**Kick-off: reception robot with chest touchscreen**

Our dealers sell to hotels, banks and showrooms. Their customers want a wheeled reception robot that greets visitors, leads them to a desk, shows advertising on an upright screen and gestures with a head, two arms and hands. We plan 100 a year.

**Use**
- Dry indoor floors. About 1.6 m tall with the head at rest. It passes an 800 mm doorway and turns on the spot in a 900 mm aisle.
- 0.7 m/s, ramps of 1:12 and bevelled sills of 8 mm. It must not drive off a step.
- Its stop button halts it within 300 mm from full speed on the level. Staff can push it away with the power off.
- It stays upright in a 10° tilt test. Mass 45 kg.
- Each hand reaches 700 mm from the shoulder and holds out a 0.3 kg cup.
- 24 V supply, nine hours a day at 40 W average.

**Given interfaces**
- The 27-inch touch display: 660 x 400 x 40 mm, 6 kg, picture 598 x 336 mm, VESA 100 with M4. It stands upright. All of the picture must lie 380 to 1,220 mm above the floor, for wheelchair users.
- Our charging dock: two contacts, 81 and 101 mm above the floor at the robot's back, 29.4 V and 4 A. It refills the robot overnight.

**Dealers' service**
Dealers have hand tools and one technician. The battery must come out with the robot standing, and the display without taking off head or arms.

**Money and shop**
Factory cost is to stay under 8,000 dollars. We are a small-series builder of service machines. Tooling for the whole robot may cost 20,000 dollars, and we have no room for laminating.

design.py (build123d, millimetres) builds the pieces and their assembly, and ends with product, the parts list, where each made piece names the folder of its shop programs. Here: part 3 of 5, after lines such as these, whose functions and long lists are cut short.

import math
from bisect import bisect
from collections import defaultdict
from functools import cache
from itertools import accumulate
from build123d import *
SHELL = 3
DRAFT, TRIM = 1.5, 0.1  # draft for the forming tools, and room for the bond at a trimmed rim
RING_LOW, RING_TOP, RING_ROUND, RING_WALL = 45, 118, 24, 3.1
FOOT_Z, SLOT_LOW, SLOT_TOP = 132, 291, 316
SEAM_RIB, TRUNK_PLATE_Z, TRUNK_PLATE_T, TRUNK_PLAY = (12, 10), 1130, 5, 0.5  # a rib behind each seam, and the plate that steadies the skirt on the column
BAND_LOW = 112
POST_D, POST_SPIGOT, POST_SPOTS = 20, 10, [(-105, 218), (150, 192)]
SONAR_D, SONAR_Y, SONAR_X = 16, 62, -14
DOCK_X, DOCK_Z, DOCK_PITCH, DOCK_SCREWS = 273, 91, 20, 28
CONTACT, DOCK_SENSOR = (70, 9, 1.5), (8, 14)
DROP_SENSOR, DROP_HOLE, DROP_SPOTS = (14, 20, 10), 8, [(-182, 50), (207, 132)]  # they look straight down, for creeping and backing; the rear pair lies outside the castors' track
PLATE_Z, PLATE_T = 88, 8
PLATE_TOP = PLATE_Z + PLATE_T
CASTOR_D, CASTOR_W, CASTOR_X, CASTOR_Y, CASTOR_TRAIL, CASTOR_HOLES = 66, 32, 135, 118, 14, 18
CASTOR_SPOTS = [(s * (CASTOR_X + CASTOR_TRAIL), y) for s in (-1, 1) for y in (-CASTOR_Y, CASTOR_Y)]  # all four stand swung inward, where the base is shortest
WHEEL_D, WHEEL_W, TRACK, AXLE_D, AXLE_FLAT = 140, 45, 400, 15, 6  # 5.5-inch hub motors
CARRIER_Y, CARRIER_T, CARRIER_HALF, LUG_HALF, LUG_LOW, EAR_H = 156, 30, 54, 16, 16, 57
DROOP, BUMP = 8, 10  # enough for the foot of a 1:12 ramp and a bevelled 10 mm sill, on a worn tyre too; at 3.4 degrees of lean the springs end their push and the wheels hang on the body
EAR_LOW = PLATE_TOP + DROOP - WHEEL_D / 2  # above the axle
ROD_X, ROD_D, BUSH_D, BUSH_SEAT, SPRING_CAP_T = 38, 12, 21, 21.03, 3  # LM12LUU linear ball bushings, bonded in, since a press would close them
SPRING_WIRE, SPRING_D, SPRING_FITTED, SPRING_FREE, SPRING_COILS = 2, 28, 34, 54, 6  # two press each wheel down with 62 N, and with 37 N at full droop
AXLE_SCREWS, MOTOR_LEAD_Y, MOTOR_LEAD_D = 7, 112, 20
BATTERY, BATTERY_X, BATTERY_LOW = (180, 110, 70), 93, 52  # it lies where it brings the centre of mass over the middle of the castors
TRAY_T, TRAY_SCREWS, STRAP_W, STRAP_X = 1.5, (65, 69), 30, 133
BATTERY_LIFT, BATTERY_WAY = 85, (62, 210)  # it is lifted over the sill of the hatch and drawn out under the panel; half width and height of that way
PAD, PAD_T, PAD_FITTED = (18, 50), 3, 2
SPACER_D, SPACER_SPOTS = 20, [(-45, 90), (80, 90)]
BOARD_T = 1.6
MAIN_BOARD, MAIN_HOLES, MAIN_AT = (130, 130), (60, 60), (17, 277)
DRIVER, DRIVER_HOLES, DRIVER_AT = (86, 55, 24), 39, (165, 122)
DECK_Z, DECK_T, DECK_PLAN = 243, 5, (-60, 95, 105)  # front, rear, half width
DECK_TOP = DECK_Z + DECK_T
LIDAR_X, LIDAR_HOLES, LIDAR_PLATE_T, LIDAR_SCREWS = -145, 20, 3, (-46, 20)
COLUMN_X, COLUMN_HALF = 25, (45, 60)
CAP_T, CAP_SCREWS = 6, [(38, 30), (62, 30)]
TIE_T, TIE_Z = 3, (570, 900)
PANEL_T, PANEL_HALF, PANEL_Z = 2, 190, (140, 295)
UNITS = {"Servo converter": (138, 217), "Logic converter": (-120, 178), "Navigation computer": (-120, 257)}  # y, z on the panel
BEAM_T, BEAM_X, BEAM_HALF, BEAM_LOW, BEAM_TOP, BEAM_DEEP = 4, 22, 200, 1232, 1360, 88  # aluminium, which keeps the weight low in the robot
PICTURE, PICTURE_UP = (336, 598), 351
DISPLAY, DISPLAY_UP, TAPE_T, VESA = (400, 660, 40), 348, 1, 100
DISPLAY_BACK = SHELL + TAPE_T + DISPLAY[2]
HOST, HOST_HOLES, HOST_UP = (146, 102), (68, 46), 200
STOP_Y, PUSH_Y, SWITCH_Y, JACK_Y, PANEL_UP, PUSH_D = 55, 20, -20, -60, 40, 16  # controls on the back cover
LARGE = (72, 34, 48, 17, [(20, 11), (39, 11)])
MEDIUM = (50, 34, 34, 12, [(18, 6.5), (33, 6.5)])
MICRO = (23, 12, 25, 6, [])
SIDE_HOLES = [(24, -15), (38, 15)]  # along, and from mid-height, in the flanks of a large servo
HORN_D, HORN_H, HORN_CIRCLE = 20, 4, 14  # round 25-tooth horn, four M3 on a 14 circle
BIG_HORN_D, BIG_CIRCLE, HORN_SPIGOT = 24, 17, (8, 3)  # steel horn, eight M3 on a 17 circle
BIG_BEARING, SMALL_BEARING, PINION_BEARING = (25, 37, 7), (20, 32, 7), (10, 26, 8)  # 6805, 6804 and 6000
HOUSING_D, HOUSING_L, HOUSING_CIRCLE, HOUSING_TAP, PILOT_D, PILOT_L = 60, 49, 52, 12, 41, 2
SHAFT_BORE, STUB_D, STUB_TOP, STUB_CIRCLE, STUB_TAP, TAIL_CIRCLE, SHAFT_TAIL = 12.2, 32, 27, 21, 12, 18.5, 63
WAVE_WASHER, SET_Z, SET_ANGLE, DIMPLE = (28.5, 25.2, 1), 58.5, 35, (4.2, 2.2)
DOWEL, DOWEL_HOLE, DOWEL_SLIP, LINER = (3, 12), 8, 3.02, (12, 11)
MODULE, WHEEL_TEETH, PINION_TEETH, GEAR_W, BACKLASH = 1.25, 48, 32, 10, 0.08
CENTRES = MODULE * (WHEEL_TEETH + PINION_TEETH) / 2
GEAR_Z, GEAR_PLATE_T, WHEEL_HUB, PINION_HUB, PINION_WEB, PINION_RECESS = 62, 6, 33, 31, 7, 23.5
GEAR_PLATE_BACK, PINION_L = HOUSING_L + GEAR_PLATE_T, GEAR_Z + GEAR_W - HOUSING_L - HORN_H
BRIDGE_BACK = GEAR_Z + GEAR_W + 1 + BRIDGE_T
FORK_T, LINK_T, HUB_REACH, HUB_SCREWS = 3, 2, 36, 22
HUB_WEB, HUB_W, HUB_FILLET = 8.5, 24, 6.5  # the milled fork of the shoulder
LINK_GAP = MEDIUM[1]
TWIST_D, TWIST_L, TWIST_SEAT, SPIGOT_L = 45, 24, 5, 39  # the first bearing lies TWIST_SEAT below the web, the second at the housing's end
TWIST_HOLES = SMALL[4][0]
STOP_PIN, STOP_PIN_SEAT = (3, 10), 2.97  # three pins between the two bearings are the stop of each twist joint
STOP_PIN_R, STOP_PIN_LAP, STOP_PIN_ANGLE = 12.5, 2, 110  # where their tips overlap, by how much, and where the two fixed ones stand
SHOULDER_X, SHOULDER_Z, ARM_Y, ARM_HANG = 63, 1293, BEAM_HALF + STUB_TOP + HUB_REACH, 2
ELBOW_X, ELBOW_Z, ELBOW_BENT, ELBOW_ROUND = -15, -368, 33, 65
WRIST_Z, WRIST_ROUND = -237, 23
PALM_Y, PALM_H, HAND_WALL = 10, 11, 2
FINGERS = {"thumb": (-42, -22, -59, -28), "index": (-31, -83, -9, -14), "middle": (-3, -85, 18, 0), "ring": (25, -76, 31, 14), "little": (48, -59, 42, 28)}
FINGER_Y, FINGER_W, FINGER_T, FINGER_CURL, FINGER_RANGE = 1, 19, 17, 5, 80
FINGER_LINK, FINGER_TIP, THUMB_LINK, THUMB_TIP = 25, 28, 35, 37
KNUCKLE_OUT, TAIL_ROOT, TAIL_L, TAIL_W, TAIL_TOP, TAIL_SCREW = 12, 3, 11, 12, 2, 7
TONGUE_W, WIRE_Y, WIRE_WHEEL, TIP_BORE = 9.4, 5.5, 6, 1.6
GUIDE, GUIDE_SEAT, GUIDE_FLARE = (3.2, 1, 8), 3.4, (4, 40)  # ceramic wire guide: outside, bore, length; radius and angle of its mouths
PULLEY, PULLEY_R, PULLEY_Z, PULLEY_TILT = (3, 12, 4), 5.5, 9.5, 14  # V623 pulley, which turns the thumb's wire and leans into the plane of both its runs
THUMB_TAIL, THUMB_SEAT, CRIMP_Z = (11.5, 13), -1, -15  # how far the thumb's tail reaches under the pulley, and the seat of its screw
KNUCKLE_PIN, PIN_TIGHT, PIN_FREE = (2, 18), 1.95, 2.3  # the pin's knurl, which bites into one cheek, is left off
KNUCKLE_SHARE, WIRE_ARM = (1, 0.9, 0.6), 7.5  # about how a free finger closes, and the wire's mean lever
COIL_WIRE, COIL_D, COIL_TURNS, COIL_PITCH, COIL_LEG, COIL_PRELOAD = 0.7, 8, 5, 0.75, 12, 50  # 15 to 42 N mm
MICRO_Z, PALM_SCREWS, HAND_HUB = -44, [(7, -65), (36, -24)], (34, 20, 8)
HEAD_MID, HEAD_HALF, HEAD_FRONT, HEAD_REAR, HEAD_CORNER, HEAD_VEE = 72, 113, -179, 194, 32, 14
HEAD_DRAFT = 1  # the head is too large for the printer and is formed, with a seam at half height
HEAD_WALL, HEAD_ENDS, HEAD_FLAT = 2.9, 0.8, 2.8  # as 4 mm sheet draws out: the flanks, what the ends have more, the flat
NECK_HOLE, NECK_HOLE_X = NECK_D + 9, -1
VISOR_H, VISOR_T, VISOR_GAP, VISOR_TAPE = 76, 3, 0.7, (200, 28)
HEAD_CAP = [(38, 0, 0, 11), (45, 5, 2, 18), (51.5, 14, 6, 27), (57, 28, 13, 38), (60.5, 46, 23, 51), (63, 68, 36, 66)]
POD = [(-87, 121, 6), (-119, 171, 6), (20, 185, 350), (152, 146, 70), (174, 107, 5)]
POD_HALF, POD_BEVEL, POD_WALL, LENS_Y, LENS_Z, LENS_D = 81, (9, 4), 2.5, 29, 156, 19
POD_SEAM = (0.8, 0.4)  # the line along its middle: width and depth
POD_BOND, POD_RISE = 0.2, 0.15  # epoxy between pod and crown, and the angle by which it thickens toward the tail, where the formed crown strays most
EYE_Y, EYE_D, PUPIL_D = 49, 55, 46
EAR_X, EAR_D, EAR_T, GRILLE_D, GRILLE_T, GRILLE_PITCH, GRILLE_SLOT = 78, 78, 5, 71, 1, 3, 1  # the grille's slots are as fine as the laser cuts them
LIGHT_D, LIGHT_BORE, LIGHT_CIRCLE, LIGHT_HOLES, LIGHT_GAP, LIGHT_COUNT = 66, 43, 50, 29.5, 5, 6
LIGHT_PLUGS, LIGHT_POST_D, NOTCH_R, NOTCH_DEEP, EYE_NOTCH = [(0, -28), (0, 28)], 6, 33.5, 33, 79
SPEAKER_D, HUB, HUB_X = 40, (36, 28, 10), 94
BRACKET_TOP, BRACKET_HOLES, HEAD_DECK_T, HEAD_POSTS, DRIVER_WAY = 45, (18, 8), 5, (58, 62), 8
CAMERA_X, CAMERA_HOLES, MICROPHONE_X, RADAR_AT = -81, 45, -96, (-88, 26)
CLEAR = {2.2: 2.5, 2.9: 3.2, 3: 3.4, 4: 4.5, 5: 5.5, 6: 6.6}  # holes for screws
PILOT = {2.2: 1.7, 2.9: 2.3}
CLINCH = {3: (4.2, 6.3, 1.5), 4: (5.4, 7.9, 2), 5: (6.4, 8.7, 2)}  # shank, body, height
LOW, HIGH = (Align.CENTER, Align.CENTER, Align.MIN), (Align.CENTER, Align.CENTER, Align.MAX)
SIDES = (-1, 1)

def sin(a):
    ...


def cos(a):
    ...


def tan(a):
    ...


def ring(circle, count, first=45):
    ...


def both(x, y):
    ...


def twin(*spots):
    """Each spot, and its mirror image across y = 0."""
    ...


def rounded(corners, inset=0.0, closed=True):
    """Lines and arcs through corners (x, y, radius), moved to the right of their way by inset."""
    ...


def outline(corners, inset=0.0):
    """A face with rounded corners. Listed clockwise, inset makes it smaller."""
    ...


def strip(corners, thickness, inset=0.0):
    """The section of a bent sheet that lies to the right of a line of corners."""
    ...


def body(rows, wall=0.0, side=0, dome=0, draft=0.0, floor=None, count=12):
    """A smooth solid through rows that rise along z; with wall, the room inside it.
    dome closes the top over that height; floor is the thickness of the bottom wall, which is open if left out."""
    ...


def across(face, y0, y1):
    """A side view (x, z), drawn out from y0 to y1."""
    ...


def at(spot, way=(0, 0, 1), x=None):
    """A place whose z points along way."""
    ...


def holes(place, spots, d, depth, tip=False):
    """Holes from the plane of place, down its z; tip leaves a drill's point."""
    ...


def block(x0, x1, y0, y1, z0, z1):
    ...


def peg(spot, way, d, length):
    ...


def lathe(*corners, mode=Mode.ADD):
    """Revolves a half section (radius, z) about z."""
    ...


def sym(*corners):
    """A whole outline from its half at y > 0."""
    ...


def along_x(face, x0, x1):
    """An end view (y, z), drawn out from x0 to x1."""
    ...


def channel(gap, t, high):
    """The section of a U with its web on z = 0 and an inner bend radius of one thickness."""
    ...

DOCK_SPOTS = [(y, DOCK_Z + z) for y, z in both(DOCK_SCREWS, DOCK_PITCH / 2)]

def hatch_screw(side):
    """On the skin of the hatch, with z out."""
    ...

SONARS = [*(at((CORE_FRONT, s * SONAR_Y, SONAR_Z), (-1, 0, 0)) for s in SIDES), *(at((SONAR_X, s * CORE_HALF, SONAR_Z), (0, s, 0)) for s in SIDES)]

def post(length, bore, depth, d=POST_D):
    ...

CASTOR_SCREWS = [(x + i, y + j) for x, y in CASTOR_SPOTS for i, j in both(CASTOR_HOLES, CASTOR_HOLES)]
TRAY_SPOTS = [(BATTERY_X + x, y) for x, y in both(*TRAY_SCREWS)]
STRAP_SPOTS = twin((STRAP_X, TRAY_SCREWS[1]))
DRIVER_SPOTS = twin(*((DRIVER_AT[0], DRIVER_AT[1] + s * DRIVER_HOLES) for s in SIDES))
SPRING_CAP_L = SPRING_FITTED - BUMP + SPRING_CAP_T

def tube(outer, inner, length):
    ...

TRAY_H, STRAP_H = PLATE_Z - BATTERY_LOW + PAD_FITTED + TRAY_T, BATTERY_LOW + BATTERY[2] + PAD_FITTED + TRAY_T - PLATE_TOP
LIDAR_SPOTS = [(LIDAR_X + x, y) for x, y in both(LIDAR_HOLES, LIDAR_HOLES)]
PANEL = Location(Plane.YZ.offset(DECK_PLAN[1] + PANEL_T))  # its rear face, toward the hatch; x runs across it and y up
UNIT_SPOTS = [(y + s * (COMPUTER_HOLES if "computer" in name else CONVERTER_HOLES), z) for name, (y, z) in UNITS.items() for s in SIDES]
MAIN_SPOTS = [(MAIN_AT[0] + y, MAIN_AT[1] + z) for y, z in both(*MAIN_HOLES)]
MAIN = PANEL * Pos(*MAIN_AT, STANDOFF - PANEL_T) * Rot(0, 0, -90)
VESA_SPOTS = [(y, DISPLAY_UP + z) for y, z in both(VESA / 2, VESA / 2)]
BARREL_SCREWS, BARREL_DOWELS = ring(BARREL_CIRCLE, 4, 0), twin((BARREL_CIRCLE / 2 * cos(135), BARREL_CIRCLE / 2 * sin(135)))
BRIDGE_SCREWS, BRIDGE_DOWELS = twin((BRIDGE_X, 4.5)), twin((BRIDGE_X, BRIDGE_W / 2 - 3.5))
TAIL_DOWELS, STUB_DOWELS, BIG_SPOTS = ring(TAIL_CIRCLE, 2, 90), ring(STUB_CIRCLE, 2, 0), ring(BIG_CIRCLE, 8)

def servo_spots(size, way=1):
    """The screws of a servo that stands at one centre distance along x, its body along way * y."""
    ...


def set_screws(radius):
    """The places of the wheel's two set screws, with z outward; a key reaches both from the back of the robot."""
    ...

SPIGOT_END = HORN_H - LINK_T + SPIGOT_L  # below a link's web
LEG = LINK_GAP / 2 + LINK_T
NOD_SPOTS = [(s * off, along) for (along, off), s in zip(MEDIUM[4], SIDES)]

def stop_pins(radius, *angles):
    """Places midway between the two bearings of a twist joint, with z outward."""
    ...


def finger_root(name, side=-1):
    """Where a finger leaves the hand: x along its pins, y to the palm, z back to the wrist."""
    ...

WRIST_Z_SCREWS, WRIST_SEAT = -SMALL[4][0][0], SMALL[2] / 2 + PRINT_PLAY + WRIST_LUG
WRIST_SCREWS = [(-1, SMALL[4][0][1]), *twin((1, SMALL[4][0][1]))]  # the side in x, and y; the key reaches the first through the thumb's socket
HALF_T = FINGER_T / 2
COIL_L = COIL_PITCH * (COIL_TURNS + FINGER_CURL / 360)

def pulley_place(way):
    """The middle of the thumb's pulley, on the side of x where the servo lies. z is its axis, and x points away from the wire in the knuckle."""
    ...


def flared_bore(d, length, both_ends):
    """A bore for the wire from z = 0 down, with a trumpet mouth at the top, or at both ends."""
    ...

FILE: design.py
def make_head_bracket():
    with BuildPart() as part:
        add(Pos(0, 0, BRACKET_TOP) * Rot(180, 0, 0) * along_x(channel(LINK_GAP, FORK_T, BRACKET_TOP), -30, 30))
        add(across(outline([(-13, 13, 4), (-25, BRACKET_TOP - 8, 4), (-25, BRACKET_TOP + 1), (25, BRACKET_TOP + 1), (25, BRACKET_TOP - 8, 4), (13, 13, 4)]), -30, 30), mode=Mode.INTERSECT)
        holes(Location(Plane.XZ.offset(30)), NOD_SPOTS, CLEAR[3], 60)
        holes(Pos(0, 0, BRACKET_TOP), both(*BRACKET_HOLES), CLINCH[4][0], FORK_T)
    return part.part


def head_plan(front=0.0, flank=0.0, rear=0.0, wall=0.0):
    corner = HEAD_CORNER + flank / 4
    return Wire(rounded([(HEAD_FRONT + front, 0, 40), *sym((HEAD_FRONT + HEAD_VEE + front, HEAD_HALF - flank, corner), (HEAD_REAR - rear, HEAD_HALF - flank, corner + 12))], wall))


def head_half(way, wall=0.0, past=0.0):
    """The crown (way = 1) or the chin as a solid, from the seam between them; with wall, the room inside, which reaches past the seam."""
    first, last, rear = HEAD_CAP[0][0], HEAD_CAP[-1][0], HEAD_CAP[0][3]
    ends = lambda high: bool(wall) * HEAD_ENDS * min(max(high / first, 0), 1) ** 2
    level = lambda high, front, flank, back: Pos(0, 0, HEAD_MID + way * high) * head_plan(front + ends(high) * (high > first), flank, back + ends(high), wall)
    lean = lambda high: high * tan(HEAD_DRAFT)
    band = [level(high, lean(high), lean(high), rear * (high + 4 * high ** 2 / first) / 5 / first) for high in (0, first / 2, first)]
    cap = [band[-1], *(level(high - bool(wall) * HEAD_FLAT * (high - first) / (last - first), *insets) for high, *insets in HEAD_CAP[1:])]
    lofts = [band, cap] + [[level(-past, *[-lean(past)] * 3), band[0]]] * (past > 0)
    first, *rest = map(Solid.make_loft, lofts)
    return first.fuse(*rest)


def pod(wall=0.0):
    """Its flanks are bevelled all round; with wall, the room inside."""
    (wide, deep), half = POD_BEVEL, POD_HALF - wall
    sections = [(-half, deep), (wide - half, 0), (half - wide, 0), (half, deep)]
    return Solid.make_loft([Plane.XZ.offset(y) * Wire(rounded(POD, wall + inset)) for y, inset in sections], True)


FACET = math.degrees(math.atan2(HEAD_VEE, HEAD_HALF))
EYES = [at((HEAD_FRONT + EYE_Y * tan(FACET), s * EYE_Y, HEAD_MID), (-cos(FACET), s * sin(FACET), 0), (0, 0, 1)) * Pos(0, 0, VISOR_GAP) for s in SIDES]  # on the back of the visor, z out
EARS = [at((EAR_X, s * (HEAD_HALF + VISOR_GAP), HEAD_MID), (0, s, 0), (0, 0, 1)) for s in SIDES]
LIGHT_SPOTS = [(s * LIGHT_HOLES, 0) for s in SIDES]
HEAD_FLOOR, HEAD_ROOF = (HEAD_MID + way * HEAD_CAP[-1][0] for way in SIDES)
CAMERA_TOP, LIGHT_BACK, HEAD_SPOTS = LENS_Z + 10, SHELL + LIGHT_GAP, both(*HEAD_POSTS)


def head_shell(way):
    """Both halves come off one tool. Their rims are notched for eyes and ears."""
    add(head_half(way))
    add(head_half(way, HEAD_WALL, 1), mode=Mode.SUBTRACT)
    add(block(-200, 200, -120, 120, HEAD_MID - TRIM, HEAD_MID + TRIM), mode=Mode.SUBTRACT)
    zone = block(-200, 200, -120, 120, HEAD_MID - NOTCH_DEEP, HEAD_MID + NOTCH_DEEP)
    for notch in (block(-200, -140, -EYE_NOTCH, EYE_NOTCH, 0, HEAD_ROOF), peg((EAR_X, -120, HEAD_MID), (0, 1, 0), 2 * NOTCH_R, 240)):
        add(zone & notch, mode=Mode.SUBTRACT)


def crown_window():
    with BuildSketch() as window, Locations((CAMERA_X + 10, 0)):
        RectangleRounded(44, 2 * CAMERA_HOLES + 12, 6)
    return window.sketch


def make_head_top():
    with BuildPart() as part:
        head_shell(1)
        extrude(Pos(0, 0, HEAD_ROOF + 1) * crown_window(), -6, mode=Mode.SUBTRACT)
    return part.part


def make_head_bottom():
    with BuildPart() as part:
        head_shell(-1)
        floor = Pos(0, 0, HEAD_FLOOR + HEAD_FLAT + 1)
        holes(floor, [(NECK_HOLE_X, 0)], NECK_HOLE, 6)
        holes(floor, HEAD_SPOTS, DRIVER_WAY, 6)
        holes(floor, [(MICROPHONE_X, 0)], 2.5, 6)
    return part.part


def make_camera_pod():
    with BuildPart() as part:
        add(pod())
        add(pod(POD_WALL), mode=Mode.SUBTRACT)
        add(pod(POD_WALL / 2) & Compound([peg((CAMERA_X, s * CAMERA_HOLES, CAMERA_TOP), (0, 0, 1), 7, 30) for s in SIDES]))
        add(across(outline(POD, -1) - outline(POD, POD_SEAM[1]), -POD_SEAM[0] / 2, POD_SEAM[0] / 2), mode=Mode.SUBTRACT)
        add(Pos(0, 0, POD_BOND) * head_half(1).rotate(Axis((POD[0][0], 0, HEAD_ROOF), (0, -1, 0)), POD_RISE), mode=Mode.SUBTRACT)
        holes(at((0, 0, CAMERA_TOP), (0, 0, -1)), twin((CAMERA_X, CAMERA_HOLES)), PILOT[2.9], 8)
        add([peg((CAMERA_X - 8, s * LENS_Y, LENS_Z), (-1, 0, 0), LENS_D, 42) for s in SIDES], mode=Mode.SUBTRACT)
    return part.part


def make_head_deck():
    """Stands on the head bracket; the chin hangs under it and the crown stands on it."""
    (x, y), rail = HEAD_POSTS, POST_D / 2 + 2
    end, r = x + rail, rail - 0.5
    half = [(-27, y - rail, 10), (-end, y - rail, r), (-end, y + rail, r), (end, y + rail, r), (end, y - rail, r), (27, y - rail, 10)]
    with BuildPart() as part:
        extrude(outline(sym(*half)), HEAD_DECK_T)
        holes(Pos(0, 0, HEAD_DECK_T), both(*BRACKET_HOLES) + HEAD_SPOTS, CLEAR[4], HEAD_DECK_T)
    return part.part


def make_head_spacer():
    return post(BRACKET_TOP - HEAD_FLOOR - HEAD_FLAT, DRIVER_WAY, BRACKET_TOP)


def make_head_post():
    return post(HEAD_ROOF - HEAD_FLAT - BRACKET_TOP - HEAD_DECK_T, 5, 11)


def make_light_post():
    return post(LIGHT_BACK, PILOT[2.2], LIGHT_BACK, LIGHT_POST_D)


def make_visor():
    end = EAR_X - 13
    with BuildPart() as part:
        corner = (HEAD_FRONT + HEAD_VEE, HEAD_HALF, HEAD_CORNER)
        extrude(Pos(0, 0, HEAD_MID - VISOR_H / 2) * strip([(end, -HEAD_HALF), (corner[0], -HEAD_HALF, HEAD_CORNER), (HEAD_FRONT, 0, 40), corner, (end, HEAD_HALF)], -VISOR_T, -VISOR_GAP), VISOR_H)
        for place, d in [*((eye, EYE_D) for eye in EYES), *((ear, EAR_D) for ear in EARS)]:
            holes(place * Pos(0, 0, VISOR_T + 1), [(0, 0)], d + 0.2, VISOR_T + 2)
    return part.part


def make_visor_tape():
    """Bonds the visor and an ear ring to a flank of the crown; its origin is on the ear."""
    with BuildPart() as part:
        with BuildSketch():
            with Locations((-VISOR_TAPE[0] / 2, VISOR_TAPE[1] / 2 + 1)):
                RectangleRounded(*VISOR_TAPE, 2)
            Circle(NOTCH_R + 0.5, mode=Mode.SUBTRACT)
        extrude(amount=TAPE_T)
    return part.part


def make_eye_ring():
    return tube(EYE_D, PUPIL_D + 0.2, VISOR_T)


def make_pupil():
    with BuildPart() as part:
        Cylinder(PUPIL_D / 2, VISOR_T, align=LOW)
    return part.part


def make_ear_ring():
    return tube(EAR_D, SPEAKER_D - 6, EAR_T)


def make_ear_grille():
    """Fine level slots on both sides of an upright bar; x points up."""
    with BuildPart() as part:
        with BuildSketch():
            Circle(GRILLE_D / 2)
            for x in range(-10 * GRILLE_PITCH, 11 * GRILLE_PITCH, GRILLE_PITCH):
                length = round(math.sqrt((GRILLE_D / 2 - 2.5) ** 2 - x ** 2)) - 1
                with Locations(*twin((x, 1 + length / 2))):
                    SlotOverall(length, GRILLE_SLOT, rotation=90, mode=Mode.SUBTRACT)
        extrude(amount=GRILLE_T)
    return part.part


def make_light_board():
    with BuildPart() as part:
        add(tube(LIGHT_D, LIGHT_BORE, BOARD_T))
        holes(Pos(0, 0, BOARD_T), LIGHT_SPOTS, 2.4, BOARD_T)
    return part.part


# ------------------------------------------------------------------ bought parts
def make_screw(kind, d, length):
    head, high, key = {"Button": (1.9 * d - 0.9 * (d == 6), 0.55 * d, 0.63 * d), "Cap": ({3: 5.5, 4: 7, 5: 8.5, 6: 10}.get(d), d, 0.8 * d), "Tapping": (1.9 * d, 0.83 * d, 0.5 * d), "Set": (d, 0, d / 2)}[kind]
    r, point = d / 2, (0.8 * d, 0.1 * d) if kind == "Tapping" else (0.12 * d, 0.38 * d)
    crown = {"Button": [(head / 2, 0), (head / 2, 0.08 * d), (0.86 * d, 0.22 * d), (0.4 * d, high)], "Cap": [(head / 2, 0), (head / 2, 0.9 * d), (head / 2 - 0.09 * d, high)],
             "Tapping": [(head / 2, 0), (head / 2, 0.48 * d), (0.62 * d, high)], "Set": []}[kind]
    with BuildPart() as part:
        lathe((0, -length), (point[1], -length), (r, point[0] - length), (r, 0), *crown, (0, high))
        with BuildSketch(Plane.XY.offset(high)):
            RegularPolygon(key / 2, 4 if kind == "Tapping" else 6, major_radius=False)
        extrude(amount=-(0.55 * high or 0.5 * d), mode=Mode.SUBTRACT)
    return part.part


def make_clinch_nut(d):
    shank, wide, high = CLINCH[d]
    with BuildPart() as part:
        lathe((d / 2, -0.9), (shank / 2, -0.9), (shank / 2, 0), (wide / 2, 0), (wide / 2, high), (d / 2, high))
    return part.part


def make_insert(d, length):
    with BuildPart() as part:
        lathe((d / 2, -length), (d / 2 + 0.5, -length), (d / 2 + 0.5, 0), (d / 2, 0))
    return part.part


def make_nut(d, flats, high):
    with BuildPart() as part:
        with BuildSketch():
            RegularPolygon(flats / 2, 6, major_radius=False)
            Circle(d / 2, mode=Mode.SUBTRACT)
        extrude(amount=high)
    return part.part


def make_grommet(hole, bore, sheet):
    r, lip = hole / 2, hole / 2 + 1.1
    with BuildPart() as part:
        lathe((bore / 2, -1.2), (r, -1.2), (lip, -0.3), (lip, 0), (r, 0), (r, sheet), (lip, sheet), (lip, sheet + 1.2), (bore / 2, sheet + 1.2))
    return part.part


def make_shaft_liner():
    """Keeps the cables off the metal, from the fork to the gear wheel."""
    return tube(*LINER, GEAR_Z + GEAR_W + STUB_TOP + HUB_WEB + 0.5)


def make_pin(d, length):
    with BuildPart() as part:
        Cylinder(d / 2, length, align=LOW)
        chamfer(part.edges().filter_by(GeomType.CIRCLE), d / 10)
    return part.part


def make_bearing_ring(size, outer):
    bore, outside, wide = size
    between = bore + 0.32 * (outside - bore)
    with BuildPart() as part:
        add(tube(outside, between + 0.4, wide) if outer else tube(between, bore, wide))
        chamfer(part.edges().filter_by(GeomType.CIRCLE).group_by(SortBy.RADIUS)[-outer], 0.3)
    return part.part


def make_servo(size, idler=False):
    """The case of a bus servo: the origin is on its output face, and the body runs along +x."""
    length, width, height, nose, spots = size
    with BuildPart() as part:
        with BuildSketch(), Locations((length / 2 - nose, 0)):
            RectangleRounded(length, width, width / 6)
        extrude(amount=-height)
        chamfer(part.edges().filter_by(Plane.XY), width / 26)
        holes(Pos(0, 0, 0), [(0, 0)], width / 5 + 0.1, height if idler else 8)
        for face in (Pos(0, 0, 0), at((0, 0, -height), (0, 0, -1))) if spots else ():
            holes(face, twin(*spots), 3, 7)
        if size is LARGE and idler:
            add([peg((along, s * width / 2, off - height / 2), (0, -s, 0), 3, 6) for along, off in SIDE_HOLES for s in SIDES], mode=Mode.SUBTRACT)
    return part.part


def horn_spots(big):
    return BIG_SPOTS if big else ring(HORN_CIRCLE, 4)


def make_horn(size, idler=False, big=False):
    height = size[2]
    with BuildPart() as part:
        add(peg((0, 0, 1), (0, 0, -1), size[1] / 5, height + 2 if idler else 8.5))
        for face in (Pos(0, 0, HORN_H), at((0, 0, -height - HORN_H), (0, 0, -1)))[:1 + idler]:
            add(face * peg((0, 0, 0), (0, 0, -1), BIG_HORN_D if big else HORN_D, HORN_H - 0.4))
            holes(face, horn_spots(big), 3, HORN_H - 0.4)
        if big and not idler:
            add(Pos(0, 0, HORN_H - 1) * make_pin(HORN_SPIGOT[0], HORN_SPIGOT[1] + 1))
    return part.part


def make_wire_wheel():
    r, rim = WIRE_WHEEL - 0.3, WIRE_WHEEL + 0.6
    with BuildPart() as part:
        lathe((0, -7), (MICRO[1] / 10, -7), (MICRO[1] / 10, 0.5), (rim, 0.5), (rim, 1.3), (r, 1.3), (r, 3.2), (rim, 3.2), (rim, 4), (0, 4))
    return part.part


def make_wire_guide():
    with BuildPart() as part:
        Cylinder(GUIDE[0] / 2, GUIDE[2], align=HIGH)
        add(flared_bore(GUIDE[1], GUIDE[2], True), mode=Mode.SUBTRACT)
    return part.part


def make_pulley_hub():
    return tube(2 * PULLEY[0], PULLEY[0], PULLEY[2])


def make_pulley():
    bore, r, wide, groove = PULLEY[0] + 0.05, PULLEY[1] / 2, PULLEY[2], PULLEY_R - 0.45
    with BuildPart() as part:
        lathe((bore, 0.1), (r, 0.1), (r, wide / 2 - r + groove), (groove, wide / 2), (r, wide / 2 + r - groove), (r, wide - 0.1), (bore, wide - 0.1))
    return part.part


def tapped(d, place, spots, depth):
    """The threads of a bought part, from the plane of place down."""
    pitch = {3: 0.5, 4: 0.7}[d]
    return [{"male": False, "d": d, "pitch": pitch, "from": list((place * Pos(x, y, 0)).position), "to": list((place * Pos(x, y, -depth)).position)} for x, y in spots]


def servo_threads(size, idler=False):
    faces = [t for face in (Pos(0, 0, 0), at((0, 0, -size[2]), (0, 0, -1))) for t in tapped(3, face, twin(*size[4]), 7)]
    return faces + [t for along, off in SIDE_HOLES for s in SIDES for t in tapped(3, at((along, s * size[1] / 2, off - size[2] / 2), (0, s, 0)), [(0, 0)], 6) if size is LARGE and idler]


def horn_threads(size, idler, big):
    return [t for face in (Pos(0, 0, HORN_H), at((0, 0, -size[2] - HORN_H), (0, 0, -1)))[:1 + idler] for t in tapped(3, face, horn_spots(big), HORN_H - 0.4)]


AXLE_IN = TRACK / 2 - CARRIER_Y  # from the wheel's middle to the carrier's


def make_hub_stator():
    """z points outward and x to the floor."""
    end, seat = -AXLE_IN - CARRIER_T / 2, CARRIER_T / 2 - AXLE_IN
    with BuildPart() as part:
        lathe((3.5, end), (AXLE_D / 2 - 0.01, end), (AXLE_D / 2 - 0.01, seat), (10, seat), (10, -14), (48, -14), (48, 14), (0, 14), (0, -10), (3.5, -10))
        add(block(AXLE_FLAT, 10, -10, 10, end, seat - 2), mode=Mode.SUBTRACT)
    return part.part


def make_hub_wheel():
    r, half = WHEEL_D / 2, WHEEL_W / 2
    with BuildPart() as part:
        lathe((10.05, 2 - half), (52, 2 - half), (54, -half), (r, -half), (r, half), (54, half), (52, half - 2), (0, half - 2), (0, 14.05), (48.5, 14.05), (48.5, -14.05), (10.05, -14.05))
        fillet([e for e in part.edges().filter_by(GeomType.CIRCLE) if e.radius > r - 0.1], 10)
    return part.part


CASTOR_H = PLATE_Z - CASTOR_D / 2  # from the axle up to the plate


def make_castor_plate():
    with BuildPart() as part:
        with BuildSketch():
            RectangleRounded(2 * CASTOR_HOLES + 14, 2 * CASTOR_HOLES + 14, 6)
        extrude(amount=-2.5)
        Cylinder(12, 9, align=HIGH)
        holes(Pos(0, 0, 0), both(CASTOR_HOLES, CASTOR_HOLES), CLEAR[5], 2.5)
        holes(Pos(0, 0, -2), [(0, 0)], 10.1, 7)
    return part.part

def make_castor_fork():
    with BuildPart() as part:
        add(peg((CASTOR_TRAIL, -4, -CASTOR_H), (0, 1, 0), CASTOR_D - 5, 8))
        add(peg((CASTOR_TRAIL, -CASTOR_W / 2 + 2, -CASTOR_H), (0, 1, 0), CASTOR_D + 7, CASTOR_W - 4) & block(-20, 50, -20, 20, 16 - CASTOR_H, 0))
        add(peg((0, 0, -9), (0, 0, -1), 22, 16))
        add([peg((CASTOR_TRAIL, s * 4, -CASTOR_H), (0, s, 0), CASTOR_D + 2, 20) for s in SIDES], mode=Mode.SUBTRACT)
        add(peg((0, 0, -9), (0, 0, 1), 10, 6.95))
        add(peg((CASTOR_TRAIL, -5, -CASTOR_H), (0, 1, 0), 8.1, 10), mode=Mode.SUBTRACT)
    return part.part


def make_castor_wheel():
    r, half = CASTOR_D / 2, CASTOR_W / 2
    side = [(4, 4.2), (r - 1, 4.2), (r, 5.2), (r, half - 3), (r - 3, half), (r - 9, half), (r - 10, half - 2), (r - 13, half - 2), (r - 15, half), (0, half)]
    with BuildPart() as part:
        lathe(*side, *((x, -z) for x, z in reversed(side)))
    return part.part


def make_case(size, ears=0):
    """A potted or cased unit, standing on z = 0, with a screw ear at each end of x."""
    with BuildPart() as part:
        Box(size[0] - (22 if ears and size[0] / 2 > ears else 0), *size[1:], align=LOW)
        fillet(part.edges().filter_by(Axis.Z), 3)
        if ears:
            Box(2 * ears + 10, size[1] - 10, 2, align=LOW)
            holes(Pos(0, 0, 2), [(s * ears, 0) for s in SIDES], CLEAR[4], 2)
    return part.part


def make_lidar():
    with BuildPart() as part:
        Box(50, 50, 40, align=LOW)
        lathe((0, 40), (21, 40), (21, 50), (16, 70), (0, 70))
        holes(at((0, 0, 0), (0, 0, -1)), both(LIDAR_HOLES, LIDAR_HOLES), 3, 7)
    return part.part


def make_sonar():
    with BuildPart() as part:
        lathe((0, -16), (SONAR_D / 2, -16), (SONAR_D / 2, 0), (SONAR_D / 2 + 1.5, 0), (SONAR_D / 2 + 1, 1.5), (0, 1.5))
    return part.part


def make_dock_sensor():
    with BuildPart() as part:
        Cylinder(DOCK_SENSOR[0] / 2, DOCK_SENSOR[1], align=HIGH)
    return part.part


def make_display():
    """x runs across it, y up it; z = 0 is the face of the housing."""
    with BuildPart() as part:
        with BuildSketch(Plane.XY.offset(SHELL + TAPE_T)), Locations((0, DISPLAY_UP)):
            RectangleRounded(*DISPLAY[:2], 4)
        extrude(amount=DISPLAY[2])
        with BuildSketch(), Locations((0, PICTURE_UP)):
            RectangleRounded(*PICTURE, 1)
        extrude(amount=SHELL + TAPE_T)
        holes(Pos(0, 0, DISPLAY_BACK), VESA_SPOTS, 4, 10)  # VESA 100
    return part.part


def make_host():
    with BuildPart() as part:
        Box(*HOST, BOARD_T, align=LOW)
        Box(50, 50, 14, align=LOW)
        with Locations((0, HOST[1] / 2 - 10)):
            Box(100, 18, 15, align=LOW)
        holes(Pos(0, 0, BOARD_T), both(*HOST_HOLES), 3.2, BOARD_T)
    return part.part


def make_stop_button():
    with BuildPart() as part:
        lathe((0, -34), (9.5, -34), (9.5, -14), (11, -14), (11, 0), (14.5, 0), (14.5, 6), (9, 8), (9, 15), (18, 15), (18, 21), (12, 25), (0, 26))
    return part.part


def make_push_button():
    r = PUSH_D / 2
    with BuildPart() as part:
        lathe((0, -24), (r - 2, -24), (r - 2, -14), (r, -14), (r, 0), (r + 1.5, 0), (r + 1, 2), (r - 2, 2), (r - 2, 1.5), (0, 1.5))
    return part.part


def make_rocker():
    with BuildPart() as part:
        Box(21, 15, 2, align=LOW)
        Box(19, 12.7, 11, align=HIGH)
        Box(7.8, 4.8, 17.1, align=HIGH)
        add(across(outline([(-8.3, 2), (-8.3, 3.1), (8.3, 5.1), (8.3, 2)]), -5, 5))
    return part.part


def make_jack():
    with BuildPart() as part:
        lathe((0, -13), (3.25, -13), (3.25, -8), (4, -8), (4, 0), (5, 0), (5, 2), (2.8, 2), (2.8, -6), (0, -6))
    return part.part


def make_camera():
    with BuildPart() as part:
        add(block(-8, 6, -CAMERA_HOLES + 5, CAMERA_HOLES - 5, -10, 10))
        add(block(-5, 5, -CAMERA_HOLES - 5, CAMERA_HOLES + 5, 7, 10))
        add([peg((-8, s * LENS_Y, 0), (-1, 0, 0), LENS_D - 1.5, 12) for s in SIDES])
        holes(Pos(0, 0, 10), twin((0, CAMERA_HOLES)), CLEAR[2.9], 3)
    return part.part


def make_speaker():
    with BuildPart() as part:
        lathe((0, -2), (SPEAKER_D / 2 - 4, -1), (SPEAKER_D / 2 - 3, 0), (SPEAKER_D / 2, 0), (SPEAKER_D / 2, -3), (11, -9), (11, -17), (0, -17))
    return part.part


def make_microphone():
    with BuildPart() as part:
        Cylinder(9.7 / 2, 6, align=LOW)
    return part.part


# ------------------------------------------------------------------ where each copy goes, and in which order
PLACES, BODIES = defaultdict(list), defaultdict(list, frame=[])
JOINS, JOINTS, COUPLES, DRIVES, STOPS, SPRINGS, TOOLS, ROLLING, FASTENERS = [], [], [], [], [], [], [], [], {}
HERE = Location()
UP, DOWN, FORE, AFT = (0, 0, 1), (0, 0, -1), (-1, 0, 0), (1, 0, 0)
SIDE_NAME = {-1: "left", 1: "right"}


def spot(place, x=0, y=0, z=0):
    return [round(v, 4) for v in (place * Pos(x, y, z)).position]


def heading(place, way=UP):
    return [round(v, 6) for v in (place * Pos(*way)).position - place.position]


def copy(name, place, body="frame"):
    PLACES[name].append(place)
    BODIES[body].append(f"{name}-{len(PLACES[name])}")
    return BODIES[body][-1]


class Bench:
    """One subassembly: its steps in order."""

    def __init__(self, name):
        self.name, self.steps = name, []

    def put(self, copies, place=HERE, *moves):
        """moves lead outward from the seat, in the axes of place."""
        step = {"put": [copies] if isinstance(copies, str) else list(copies)}
        if len(moves) > 1:
            step["path"] = [heading(place, move) for move in moves]
        elif moves:
            step |= {"from": heading(place, tuple(Vector(moves[0]).normalized())), "travel": round(Vector(moves[0]).length, 1)}
        self.steps.append(step)
        return copies

    def fit(self, name, place, body="frame", *moves, frame=None, join=None):
        made = self.put(copy(name, place, body), frame or place, *moves)
        JOINS.extend([made, other, join[-1]] for other in (join or ())[:-1])
        return made

    def many(self, name, place, spots, body, move, join=None):
        made = self.put([copy(name, place * Pos(x, y, 0), body) for x, y in spots], place, move)
        JOINS.extend([one, join[0], join[1]] for one in made if join)
        return made

    def screw(self, size, place, spots, body="frame", *moves):
        kind, d, length = size
        name = f"{kind} screw {'' if kind == 'Tapping' else 'M'}{d}x{length}"
        FASTENERS[name] = size
        return self.put([copy(name, place * Pos(x, y, 0), body) for x, y in spots], place, *(moves or [(0, 0, length + 4)]))

    def take(self, other, place, *moves):
        self.steps.append({"group": other.name, "steps": other.steps})
        self.put("@" + other.name, place, *moves)


def hinge(name, on, moves, place, way=UP, span=None):
    JOINTS.append({"name": name, "type": "hinge", "on": on, "moves": moves, "at": spot(place), "axis": heading(place, way), **({"range": list(span)} if span else {})})


def drive(joint, pair, rated, peak, speed, brake=False):
    DRIVES.append({"joint": joint, "by": pair, "rated": rated, "peak": peak, "speed": speed, "brake": brake})


def servo(bench, kind, place, body, horn_body, frame, *moves, horn=None):
    return bench.put([copy(f"{kind} servo", place, body), copy(f"{kind} horn", horn or place, horn_body)], frame, *moves)


def bearing(bench, name, place, housing, body, turning, way, join="press", travel=20):
    outer, inner = bench.put([copy(f"Bearing {name} outer", place, body), copy(f"Bearing {name} inner", place, turning)], place, (0, 0, travel * way))
    JOINS.append([outer, housing, join])
    return inner


def flipped(place, z=0):
    return place * at((0, 0, z), DOWN)


def horn_screws(bench, place, size, body, big=False):
    """A screw into every hole of the horn, and two into the idler; place is the horn's."""
    bench.screw(("Button", 3, 6), place * Pos(0, 0, HORN_H + FORK_T), horn_spots(big), body)
    bench.screw(("Button", 3, 6), flipped(place, -size[2] - HORN_H - FORK_T), ring(BIG_CIRCLE if big else HORN_CIRCLE, 2), body)


def fit_wheel(line, s):
    name = f"{SIDE_NAME[s]} wheel"
    sprung, seat, centre = f"{name} carrier", Pos(0, s * CARRIER_Y, WHEEL_D / 2), at((0, s * TRACK / 2, WHEEL_D / 2), (0, s, 0), DOWN)
    unit, rods = Bench(f"{name} unit"), [(x * ROD_X, 0) for x in SIDES]
    carrier = unit.fit("Axle carrier", seat, sprung)
    unit.many("Bush", seat * Pos(0, 0, EAR_LOW), rods, sprung, (0, 0, EAR_H + 5), (carrier, "glue"))
    motor = unit.put([copy("Hub motor stator", centre, sprung), copy("Hub motor wheel", centre, name)], centre, (0, 0, 45))
    unit.screw(("Set", 6, 10), flipped(seat, -AXLE_FLAT - 10), twin((0, AXLE_SCREWS)), sprung)
    line.take(unit, HERE, (0, 0, 120))
    ear, foot = seat * Pos(0, 0, EAR_LOW + EAR_H), Pos(0, s * CARRIER_Y, PLATE_TOP)
    line.many("Guide rod", foot, rods, "frame", (0, 0, 90))
    line.screw(("Button", 6, 20), flipped(foot, -PLATE_T), rods)
    for spring, (x, y) in zip(line.many("Wheel spring", ear, rods, "frame", (0, 0, 60)), rods):
        SPRINGS.append({"copy": spring, "from": [sprung, spot(ear, x)], "to": ["frame", spot(ear, x, 0, SPRING_FITTED)]})
    caps = line.many("Spring cap", ear * Pos(0, 0, BUMP), rods, "frame", (0, 0, 60))
    line.screw(("Button", 6, 40), ear * Pos(0, 0, BUMP + SPRING_CAP_L), rods)
    JOINTS.append({"name": f"{name} travel", "type": "slide", "on": "frame", "moves": sprung, "at": spot(seat), "axis": UP, "range": [-DROOP, BUMP]})
    STOPS.extend([{"joint": f"{name} travel", "at": -DROOP, "between": [carrier, "Chassis plate-1"]}, {"joint": f"{name} travel", "at": BUMP, "between": [carrier, caps[0]]}])
    hinge(name, sprung, name, Pos(centre.position), (0, -1, 0))
    drive(name, motor, 4, 10, 573, brake=True)
    ROLLING.append([name, motor[1]])


def fit_chassis(line):
    line.fit("Chassis plate", Pos(0, 0, PLATE_Z))
    under, top = at((0, 0, PLATE_Z), DOWN, FORE) * Rot(0, 0, 180), Pos(0, 0, PLATE_TOP)
    line.many("Chassis grommet", Pos(0, 0, PLATE_Z), twin((0, MOTOR_LEAD_Y)), "frame", (0, 0, 15))
    for k, (x, y) in enumerate(CASTOR_SPOTS, 1):
        place, axle = Pos(x, y, PLATE_Z) * Rot(0, 0, 180 * (x > 0)), at((math.copysign(CASTOR_X, x), y, CASTOR_D / 2), (0, -1, 0))
        parts = line.put([copy("Castor plate", place), copy("Castor fork", place, f"castor {k}"), copy("Castor wheel", axle, f"castor wheel {k}")], HERE, (0, 0, -30))
        hinge(f"castor {k} swivel", "frame", f"castor {k}", place)
        hinge(f"castor wheel {k}", f"castor {k}", f"castor wheel {k}", axle)
        ROLLING.append([f"castor wheel {k}", parts[2]])
    line.screw(("Button", 5, 8), under * Pos(0, 0, 2.5), CASTOR_SCREWS)
    for s in SIDES:
        fit_wheel(line, s)
    for x, y in twin(DRIVER_AT):
        line.fit("Wheel driver", top * Pos(x, y, 0) * Rot(0, 0, 90), "frame", (0, 0, 100))
    line.screw(("Button", 4, 8), top * Pos(0, 0, 2), DRIVER_SPOTS)
    pack = Bench("battery tray")
    tray = pack.fit("Battery tray", Pos(BATTERY_X, 0, PLATE_Z - TRAY_H))
    pack.many("Battery pad", Pos(BATTERY_X, 0, BATTERY_LOW - PAD_FITTED), [(s * TRAY_SCREWS[0], 0) for s in SIDES], "frame", (0, 0, 50), (tray, "glue"))
    for i, j in ((-1, 0), (1, 0), (0, -1), (0, 1)):
        flank = at((BATTERY_X + i * (BATTERY[0] / 2 + PAD_FITTED), j * (BATTERY[1] / 2 + PAD_FITTED), BATTERY_LOW + 2 + PAD[0] / 2), (-i, -j, 0), UP)
        pack.fit("Battery pad", flank, "frame", (0, 0, 20), (60, 0, 0), join=(tray, "glue"))
    line.take(pack, HERE, (0, 0, -130))
    line.screw(("Button", 4, 6), under * Pos(0, 0, TRAY_T), TRAY_SPOTS)
    line.many("Deck spacer", top, twin(*SPACER_SPOTS), "frame", (0, 0, 90))
    line.screw(("Button", 6, 20), under, twin(*SPACER_SPOTS))


def fit_battery(line):
    """Battery and strap go in last, through the hatch, with the robot standing."""
    way = (0, 0, BATTERY_LIFT), (260, 0, 0)
    line.fit("Battery", Pos(BATTERY_X, 0, BATTERY_LOW), "frame", *way)
    strap, place = Bench("strap"), at((STRAP_X, 0, PLATE_TOP + STRAP_H), DOWN)
    strap.many("Battery pad", place * Pos(0, 0, TRAY_T), twin((0, PAD[1] / 2 + 2)), "frame", (0, 0, 50), (strap.fit("Battery strap", place), "glue"))
    line.take(strap, HERE, (0, 0, 50), (200, 0, 0))
    line.screw(("Button", 4, 6), Pos(0, 0, PLATE_TOP + TRAY_T), STRAP_SPOTS, "frame", (0, 0, 50), (200, 0, 0))


def fit_column(line):
    column = Bench("column")
    deck = column.fit("Deck", Pos(0, 0, DECK_Z))
    corners = zip(((-1, -1), (1, -1), (1, 1), (-1, 1)), range(0, 360, 90))
    uprights = column.put([copy("Upright", Pos(COLUMN_X + i * COLUMN_HALF[0], j * COLUMN_HALF[1], DECK_TOP) * Rot(0, 0, a)) for (i, j), a in corners], HERE, (0, 0, 30))
    JOINS.extend([one, deck, "weld"] for one in uprights)  # MIG fillets throughout
    panel = column.fit("Electrics panel", PANEL, "frame", (0, 0, 30), join=(deck, "weld"))
    for z in TIE_Z:
        column.fit("Column tie", Pos(COLUMN_X, 0, z), "frame", (0, 0, BEAM_LOW - z + 10), join=(*uprights, "weld"))
    column.fit("Column cap", Pos(0, 0, BEAM_LOW - CAP_T), "frame", (0, 0, 30), join=(*uprights, "weld"))
    column.many("Clinch nut M4", flipped(PANEL, -PANEL_T), [(y, -z) for y, z in UNIT_SPOTS], "frame", (0, 0, 5), (panel, "press"))
    column.many("Standoff M3x8", PANEL * Pos(0, 0, -PANEL_T), MAIN_SPOTS, "frame", (0, 0, -15), (panel, "press"))
    column.fit("Chassis board", MAIN, "frame", (0, 0, 30))
    column.screw(("Button", 3, 6), MAIN * Pos(0, 0, BOARD_T), both(*MAIN_HOLES))
    for name, (y, z) in UNITS.items():
        column.fit(name, PANEL * Pos(y, z, 0), "frame", (0, 0, 50))
    column.screw(("Button", 4, 6), PANEL * Pos(0, 0, 2), UNIT_SPOTS)
    scanner, under = Bench("lidar"), at((0, 0, DECK_Z - LIDAR_PLATE_T), DOWN)
    scanner.fit("Lidar plate", Pos(0, 0, DECK_Z - LIDAR_PLATE_T))
    scanner.fit("Lidar", Pos(LIDAR_X, 0, DECK_Z), "frame", (0, 0, 30))
    scanner.screw(("Button", 3, 8), under, LIDAR_SPOTS)
    column.take(scanner, HERE, (0, 0, -130))
    column.screw(("Button", 4, 8), under, twin(LIDAR_SCREWS))
    line.take(column, HERE, (0, 0, 40))
    line.screw(("Button", 6, 16), Pos(0, 0, DECK_TOP), twin(*SPACER_SPOTS))


def fit_skirt(line):
    skirt = Bench("skirt")
    foot = skirt.fit("Skirt foot", Pos(0, 0, FOOT_Z))
    for x, y in twin(*POST_SPOTS):
        one = skirt.fit("Skirt post", Pos(x, y, PLATE_TOP), "frame", (0, 0, -30), join=(foot, "glue"))
        skirt.fit("Insert M4", at((x, y, PLATE_TOP), DOWN), "frame", (0, 0, 15), join=(one, "press"))
    lower = skirt.fit("Lower skirt", HERE, "frame", (0, 0, 30), join=(foot, "glue"))
    floor = skirt.fit("Slot floor", Pos(0, 0, SLOT_LOW - SHELL), "frame", (0, 0, 40), join=(lower, "glue"))
    wall = skirt.fit("Slot wall", HERE, "frame", (0, 0, 40), join=(floor, "glue"))
    posts = [skirt.fit(f"Hatch post {SIDE_NAME[s]}", HERE, "frame", (60, 0, 0), join=(foot, "glue")) for s in SIDES]
    for s, one in zip(SIDES, posts):
        skirt.fit("Insert M4", hatch_screw(s) * Pos(0, 0, -SHELL - 0.3), "frame", (0, 0, 15), join=(one, "press"))
    ceiling = skirt.fit("Slot ceiling", Pos(0, 0, SLOT_TOP), "frame", (0, 0, 30), join=(lower, wall, *posts, "glue"))
    ribs = [skirt.fit(f"{end} rib", HERE, "frame", (0, 0, 30), join=(ceiling, "glue")) for end in ("Front", "Rear")]
    skirt.fit("Trunk plate", Pos(0, 0, TRUNK_PLATE_Z), "frame", (0, 0, 30), join=(*ribs, "glue"))
    right = skirt.fit("Upper skirt right", HERE, "frame", (0, 300, 0), join=(ceiling, *ribs, "glue"))
    skirt.fit("Upper skirt left", HERE, "frame", (0, -300, 0), join=(ceiling, *ribs, right, "glue"))
    # The bonded skirt is now filled along its seams and painted; band and sonars follow.
    for k in range(2):
        skirt.fit("Base band", Pos(0, 0, (BAND_LOW + FOOT_Z) / 2) * Rot(180 * k, 0, 0), "frame", (0, 0, -50), frame=HERE, join=(foot, "glue"))
    for place in SONARS:
        skirt.fit("Sonar", place, "frame", (0, 0, 150))
        skirt.fit("Sonar nut", flipped(place, -SHELL), "frame", (0, 0, 20))
    line.take(skirt, HERE, (0, 0, BEAM_LOW - PLATE_Z + 10))
    base, floor = Bench("base ring"), Pos(0, 0, RING_LOW + RING_WALL)
    shell = base.fit("Base ring", HERE)
    base.many("Ring spacer", floor, twin(*POST_SPOTS), "frame", (0, 0, 80), (shell, "glue"))
    base.many("Drop sensor", floor, twin(*DROP_SPOTS), "frame", (0, 0, 80), (shell, "glue"))
    dock, face = base.fit("Dock block", HERE, "frame", (30, 0, 0), join=(shell, "glue")), Location(Plane.YZ.offset(DOCK_X))
    base.fit("Dock sensor", face * Pos(0, DOCK_Z, 0), "frame", (0, 0, 20), join=(dock, "glue"))
    base.many("Insert M3", face, DOCK_SPOTS, "frame", (0, 0, 10), (dock, "press"))
    base.many("Dock contact", face, [(0, DOCK_Z + s * DOCK_PITCH / 2) for s in SIDES], "frame", (0, 0, 10))
    base.screw(("Button", 3, 16), face * Pos(0, 0, CONTACT[2]), DOCK_SPOTS)
    line.take(base, HERE, (0, 0, -130))
    line.screw(("Cap", 4, 60), at((0, 0, RING_LOW), DOWN), twin(*POST_SPOTS))


def fit_housing(bench, name, wall):
    housing = bench.fit("Bearing housing", wall)
    rings = [bearing(bench, "6805", wall * Pos(0, 0, z), housing, "frame", name, s) for z, s in ((PILOT_L - BIG_BEARING[2], 1), (-HOUSING_L, -1))]
    bench.many("Dowel", flipped(wall, DOWEL[1] / 2 - HOUSING_L), BARREL_DOWELS, "frame", (0, 0, 20), (housing, "press"))
    return rings


def mount_housing(line, bench, wall):
    line.take(bench, wall, (0, 0, -3), (190, 0, 0))
    line.screw(("Button", 4, 12), wall * Pos(0, 0, BEAM_T), ring(HOUSING_CIRCLE, 4))


def fit_cassette(line, name, wall, kind, way, tilt, *moves):
    """Servo, pinion and bridge are built on the gear plate, which then goes on the dowels of the housing."""
    unit, under, turning = Bench(f"{name} cassette"), flipped(wall, -GEAR_PLATE_BACK), f"{name} pinion"
    unit.fit("Gear plate", wall * Pos(0, 0, -HOUSING_L - GEAR_PLATE_T / 2) * Rot(90 - 90 * way, 0, 0))
    case = wall * at((CENTRES, 0, -HOUSING_L), DOWN, (0, way, 0))
    horn = flipped(wall * Pos(CENTRES, 0, -HOUSING_L) * Rot(0, 0, 180 / PINION_TEETH - tilt * WHEEL_TEETH / PINION_TEETH))
    pair = servo(unit, kind, case, "frame", turning, wall, (0, 0, 65), horn=horn)
    unit.screw(("Button", 3, 12), under, servo_spots(MEDIUM if kind == "Turn" else LARGE, -way))  # tightened last, when the pinion's bearing has centred the servo
    pinion = unit.fit("Pinion", horn * Pos(0, 0, HORN_H), turning, (0, 0, 15))
    unit.screw(("Button", 3, 10), horn * Pos(0, 0, HORN_H + PINION_WEB), BIG_SPOTS, turning, (0, 0, 25))
    support = Bench(f"{name} bridge")
    bridge = support.fit("Pinion bridge", wall)
    pin = support.fit("Pinion pin", wall * Pos(CENTRES, 0, -BRIDGE_BACK), "frame", (0, 0, 30), join=(bridge, "press"))
    # With the bridge on the anvil, the bearing is pressed on by its inner ring until the sleeve stops on the pin's end. Its outer ring
    # then slides into the degreased pinion by hand, with medium-strength retaining compound, which a puller can part.
    inner = bearing(support, "6000", horn * Pos(0, 0, HORN_H + PINION_L - PINION_BEARING[2]), pinion, turning, "frame", -1, "glue")
    JOINS.append([inner, pin, "press"])
    support.many("Dowel", wall * Pos(0, 0, -GEAR_PLATE_BACK - DOWEL[1] / 2), BRIDGE_DOWELS, "frame", (0, 0, 20), (bridge, "press"))
    unit.take(support, wall, (0, 0, -25))
    unit.screw(("Button", 4, 16), wall * Pos(0, 0, -HOUSING_L), BRIDGE_SCREWS)
    line.take(unit, wall, (0, 0, HOUSING_L - GEAR_Z - GEAR_W - 1), *moves)
    line.screw(("Button", 4, 16), under, BARREL_SCREWS, "frame", *([(0, 0, 80), (190, 0, 0)] if moves else [(0, 0, 20)]))
    return pair, pinion, way


def fit_shaft(bench, place, body):
    shaft = bench.fit("Hollow shaft", place, body)
    bench.fit("Shaft liner", place * Pos(0, 0, -GEAR_Z - GEAR_W - 0.5), body, (0, 0, 110), join=(shaft, "glue"))
    bench.many("Dowel", flipped(place, DOWEL[1] / 2 - SHAFT_TAIL), TAIL_DOWELS, body, (0, 0, 20), (shaft, "press"))
    bench.many("Dowel", place * Pos(0, 0, STUB_TOP - DOWEL[1] / 2), STUB_DOWELS, body, (0, 0, 20), (shaft, "press"))
    return shaft


def fit_gear(line, name, wall, tilt, unit, shaft, axis, span, rating):
    rings, pair, pinion, way = unit
    JOINS.extend([one, shaft, "press"] for one in rings)
    place, path = wall * Rot(0, 0, tilt), [(0, 0, HOUSING_L - BRIDGE_BACK - 2), (160, -50 * way, 0)]
    line.fit("Wave washer", wall * Pos(0, 0, -HOUSING_L - WAVE_WASHER[2]), name, *path)
    wheel = line.fit("Gear wheel", place, name, *path, frame=wall)
    tip = BIG_BEARING[0] / 2 - DIMPLE[1] + 0.38 * 4 / tan(59)  # where the screw's point meets the dimple's cone
    for top in set_screws(tip + 6):
        line.screw(("Set", 4, 6), place * top, [(0, 0)], name)
    hinge(name, "frame", name, Pos(wall.position), axis, span)
    hinge(f"{name} pinion", "frame", f"{name} pinion", Pos(spot(wall, CENTRES)), axis)
    COUPLES.append({"follows": f"{name} pinion", "drive": name, "ratio": -WHEEL_TEETH / PINION_TEETH, "between": [pinion, wheel]})
    drive(name, pair, *rating)


def fit_twist(bench, name, place, level, kind, body, turning, link, fork, span, rating):
    """A twist joint under the web of a link, down to the fork that it turns."""
    web = place * Pos(0, 0, level)
    for s in SIDES:
        half = bench.fit(f"{link} {SIDE_NAME[s]}", place, body, *[(0, 30, 0)] * (s > 0))
        bench.fit("Clinch nut M3", web * Pos(-TWIST_HOLES[0], s * TWIST_HOLES[1], LINK_T), body, (0, 0, 260), join=(half, "press"))
    pair = servo(bench, kind, web * at((0, 0, LINK_T), DOWN), body, turning, web, (0, 0, 6), (60, 0, 0))
    unit, spindle = Bench(f"{name} bearing"), Bench(f"{name} spindle")
    housing, spigot = unit.fit("Twist housing", web, body), spindle.fit("Twist spigot", web, turning)
    # The upper bearing goes on the spigot by its inner ring, and then into the housing by its outer ring. The lower one is pushed by both
    # rings at once, with housing and spigot on a stepped anvil.
    upper = bearing(spindle, "6804", web * Pos(0, 0, -TWIST_SEAT - SMALL_BEARING[2]), housing, body, turning, -1, travel=SPIGOT_L)
    unit.take(spindle, web, (0, 0, 50))
    lower = bearing(unit, "6804", web * Pos(0, 0, -TWIST_L), housing, body, turning, -1, travel=SPIGOT_L)
    JOINS.extend([spigot, inner, "press"] for inner in (upper, lower))
    unit.fit("Stop pin", web * stop_pins(STOP_PIN_R + STOP_PIN_LAP / 2 - STOP_PIN[1], 0)[0], turning, (0, 0, 25), join=(spigot, "press"))
    for seat in stop_pins(STOP_PIN_R - STOP_PIN_LAP / 2, -STOP_PIN_ANGLE, STOP_PIN_ANGLE):
        unit.fit("Stop pin", web * seat, body, (0, 0, 15), join=(housing, "press"))
    bench.take(unit, web, (0, 0, -20))
    bench.screw(("Cap", 3, 30), flipped(web, -TWIST_L), both(*TWIST_HOLES), body)
    base = web * at((0, 0, -SPIGOT_END), DOWN) * Rot(0, 0, 90 * (fork == ["Wrist fork"]))
    for piece in fork:
        bench.fit(piece, base, turning, (0, 0, 20))
    bench.screw(("Cap", 3, 45), base * Pos(0, 0, FORK_T), ring(HORN_CIRCLE, 4), turning)
    hinge(name, body, turning, web, UP, span)
    drive(name, pair, *rating)


def finger_joints(name, root):
    """The place of each knuckle of a finger, and the piece that turns on it."""
    links = [("Thumb link", THUMB_LINK), ("Thumb tip", 0)] if name == "thumb" else [("Finger link", FINGER_LINK)] * 2 + [("Finger tip", 0)]
    place, out = root * Pos(0, 0, -KNUCKLE_OUT), []
    for piece, length in links:
        out.append((piece, place := place * Rot(FINGER_CURL, 0, 0), length))
        place *= Pos(0, 0, -length)
    return out


def micro_place(name, s):
    way = -1 if name == "thumb" else 1
    return at((FINGERS[name][3], -s * PALM_Y, MICRO_Z - way * (MICRO[0] / 2 - MICRO[3])), (0, -s, 0), (0, 0, way))


def fit_guides(bench, piece, place, body, *levels):
    """Wire guides in the bore of a finger piece, with their tops at these levels; the lowest goes in first."""
    for z in levels:
        bench.fit("Wire guide", place * Pos(0, WIRE_Y, z), body, (0, 0, 30), join=(piece, "glue"))

def fit_hand(bench, s, wrist, wrist_servo):
    side = SIDE_NAME[s]
    hand, inward = Bench(f"{side} hand"), (0, -40 * s, 0)
    shell = hand.fit(f"Hand back {side}", wrist, hand.name)
    pairs = [hand.put([copy("Finger servo", wrist * micro_place(name, s), hand.name), copy("Wire wheel", wrist * micro_place(name, s), f"{side} {name} wheel")], wrist, inward) for name in FINGERS]
    JOINS.extend([case, shell, "glue"] for case, _ in pairs)
    bench.take(hand, wrist, (0, 70 * s, 0))
    for way, y in WRIST_SCREWS:
        place = wrist * at((way * WRIST_SEAT, -s * y, WRIST_Z_SCREWS), (way, 0, 0), (0, -s, 0))
        bench.screw(("Button", 3, 8), place, [(0, 0)], hand.name, (0, 0, 8.3), (40, 0, 0))
    bench.fit("Hand hub", wrist * at((0, -s * PALM_Y, WRIST_Z_SCREWS), (0, -s, 0)), hand.name, (0, 0, 30), join=(wrist_servo, "glue"))
    for name, pair in zip(FINGERS, pairs):
        root, joint = wrist * finger_root(name, s), f"{side} {name}"
        hinge(f"{joint} wheel", hand.name, f"{joint} wheel", wrist * micro_place(name, s))
        finger, on = Bench(f"{joint} finger"), hand.name
        parent = finger.fit(f"Thumb knuckle {side}" if name == "thumb" else "Knuckle", root, on)
        fit_guides(finger, parent, root, on, GUIDE[2] / 2)
        knuckles = finger_joints(name, root)
        for k, (piece, place, length) in enumerate(knuckles, 1):
            moves, before = f"{joint} {k}", place * Rot(-FINGER_CURL, 0, 0)
            spring = finger.fit("Finger spring", place, on, (0, 0, -25), frame=before)
            link, top = Bench(f"{moves} link"), -HALF_T - 0.35
            if length:
                child = link.fit(piece, place, moves)
                fit_guides(link, child, place, moves, *[top + FINGER_LINK - length] * (length > FINGER_LINK), top)
                finger.take(link, place, (0, 0, -25))
            else:
                child = finger.fit(piece, place, moves, (0, 0, -25))
            finger.fit("Knuckle pin", place * at((-KNUCKLE_PIN[1] / 2, 0, 0), AFT), on, (0, 0, 25), join=(parent, "press"))
            SPRINGS.append({"copy": spring, "from": [on, spot(before, -COIL_L / 2, -COIL_D / 2, COIL_LEG)], "to": [moves, spot(place, COIL_L / 2, -COIL_D / 2, -COIL_LEG)]})
            hinge(joint if k == 1 else moves, on, moves, place, AFT, (-FINGER_CURL, FINGER_RANGE - FINGER_CURL))
            if k == 1:
                COUPLES.append({"follows": f"{joint} wheel", "drive": joint, "ratio": round(sum(KNUCKLE_SHARE[:len(knuckles)]) * WIRE_ARM / WIRE_WHEEL, 2), "cable": True})
            else:
                COUPLES.append({"follows": moves, "drive": joint, "ratio": KNUCKLE_SHARE[k - 1], "cable": True})
            parent, on = child, moves
        drive(joint, pair, 0.15, 0.45, 80)
        bench.take(finger, wrist, inward)
        length, seat = (13, THUMB_SEAT) if name == "thumb" else (16, TAIL_TOP)
        bench.screw(("Tapping", 2.2, length), root * at((0, seat, TAIL_SCREW), (0, 1, 0)), [(0, 0)], hand.name)
    place = wrist * finger_root("thumb", s) * pulley_place(-s) * Pos(0, 0, -PULLEY[2] / 2)
    bench.put([copy("Pulley hub", place, hand.name), copy("Pulley", place, f"{side} thumb pulley")], place, (0, 0, 25))
    bench.screw(("Tapping", 2.9, 13), place * Pos(0, 0, PULLEY[2]), [(0, 0)], hand.name)
    hinge(f"{side} thumb pulley", hand.name, f"{side} thumb pulley", place)
    bench.fit(f"Palm {side}", wrist, hand.name, inward)
    for x, z in PALM_SCREWS:
        bench.screw(("Tapping", 2.2, 9.5), wrist * at((x, -s * (PALM_Y + 3), z), (0, -s, 0)), [(0, 0)], hand.name)
    TOOLS.append({"on": f"Palm {side}-1", "at": spot(wrist, 5, -s * 45, -70), "payload_kg": 0.3})


def arm_places(s):
    """Shoulder, elbow and wrist; each has z up the link that hangs from it."""
    shoulder = Pos(SHOULDER_X, s * ARM_Y, SHOULDER_Z) * Rot(0, -ARM_HANG, 0)
    fore = shoulder * Pos(ELBOW_X, 0, ELBOW_Z) * Rot(0, ELBOW_BENT, 0) * Pos(-ELBOW_X, 0, 0)
    return shoulder, fore, fore * Pos(0, 0, WRIST_Z)


def shell_screws(bench, place, s, pins, body):
    for x, z in pins:
        bench.screw(("Tapping", 2.9, 13), place * at((x, -s * (LEG + 3), z), (0, -s, 0)), [(0, 0)], body)
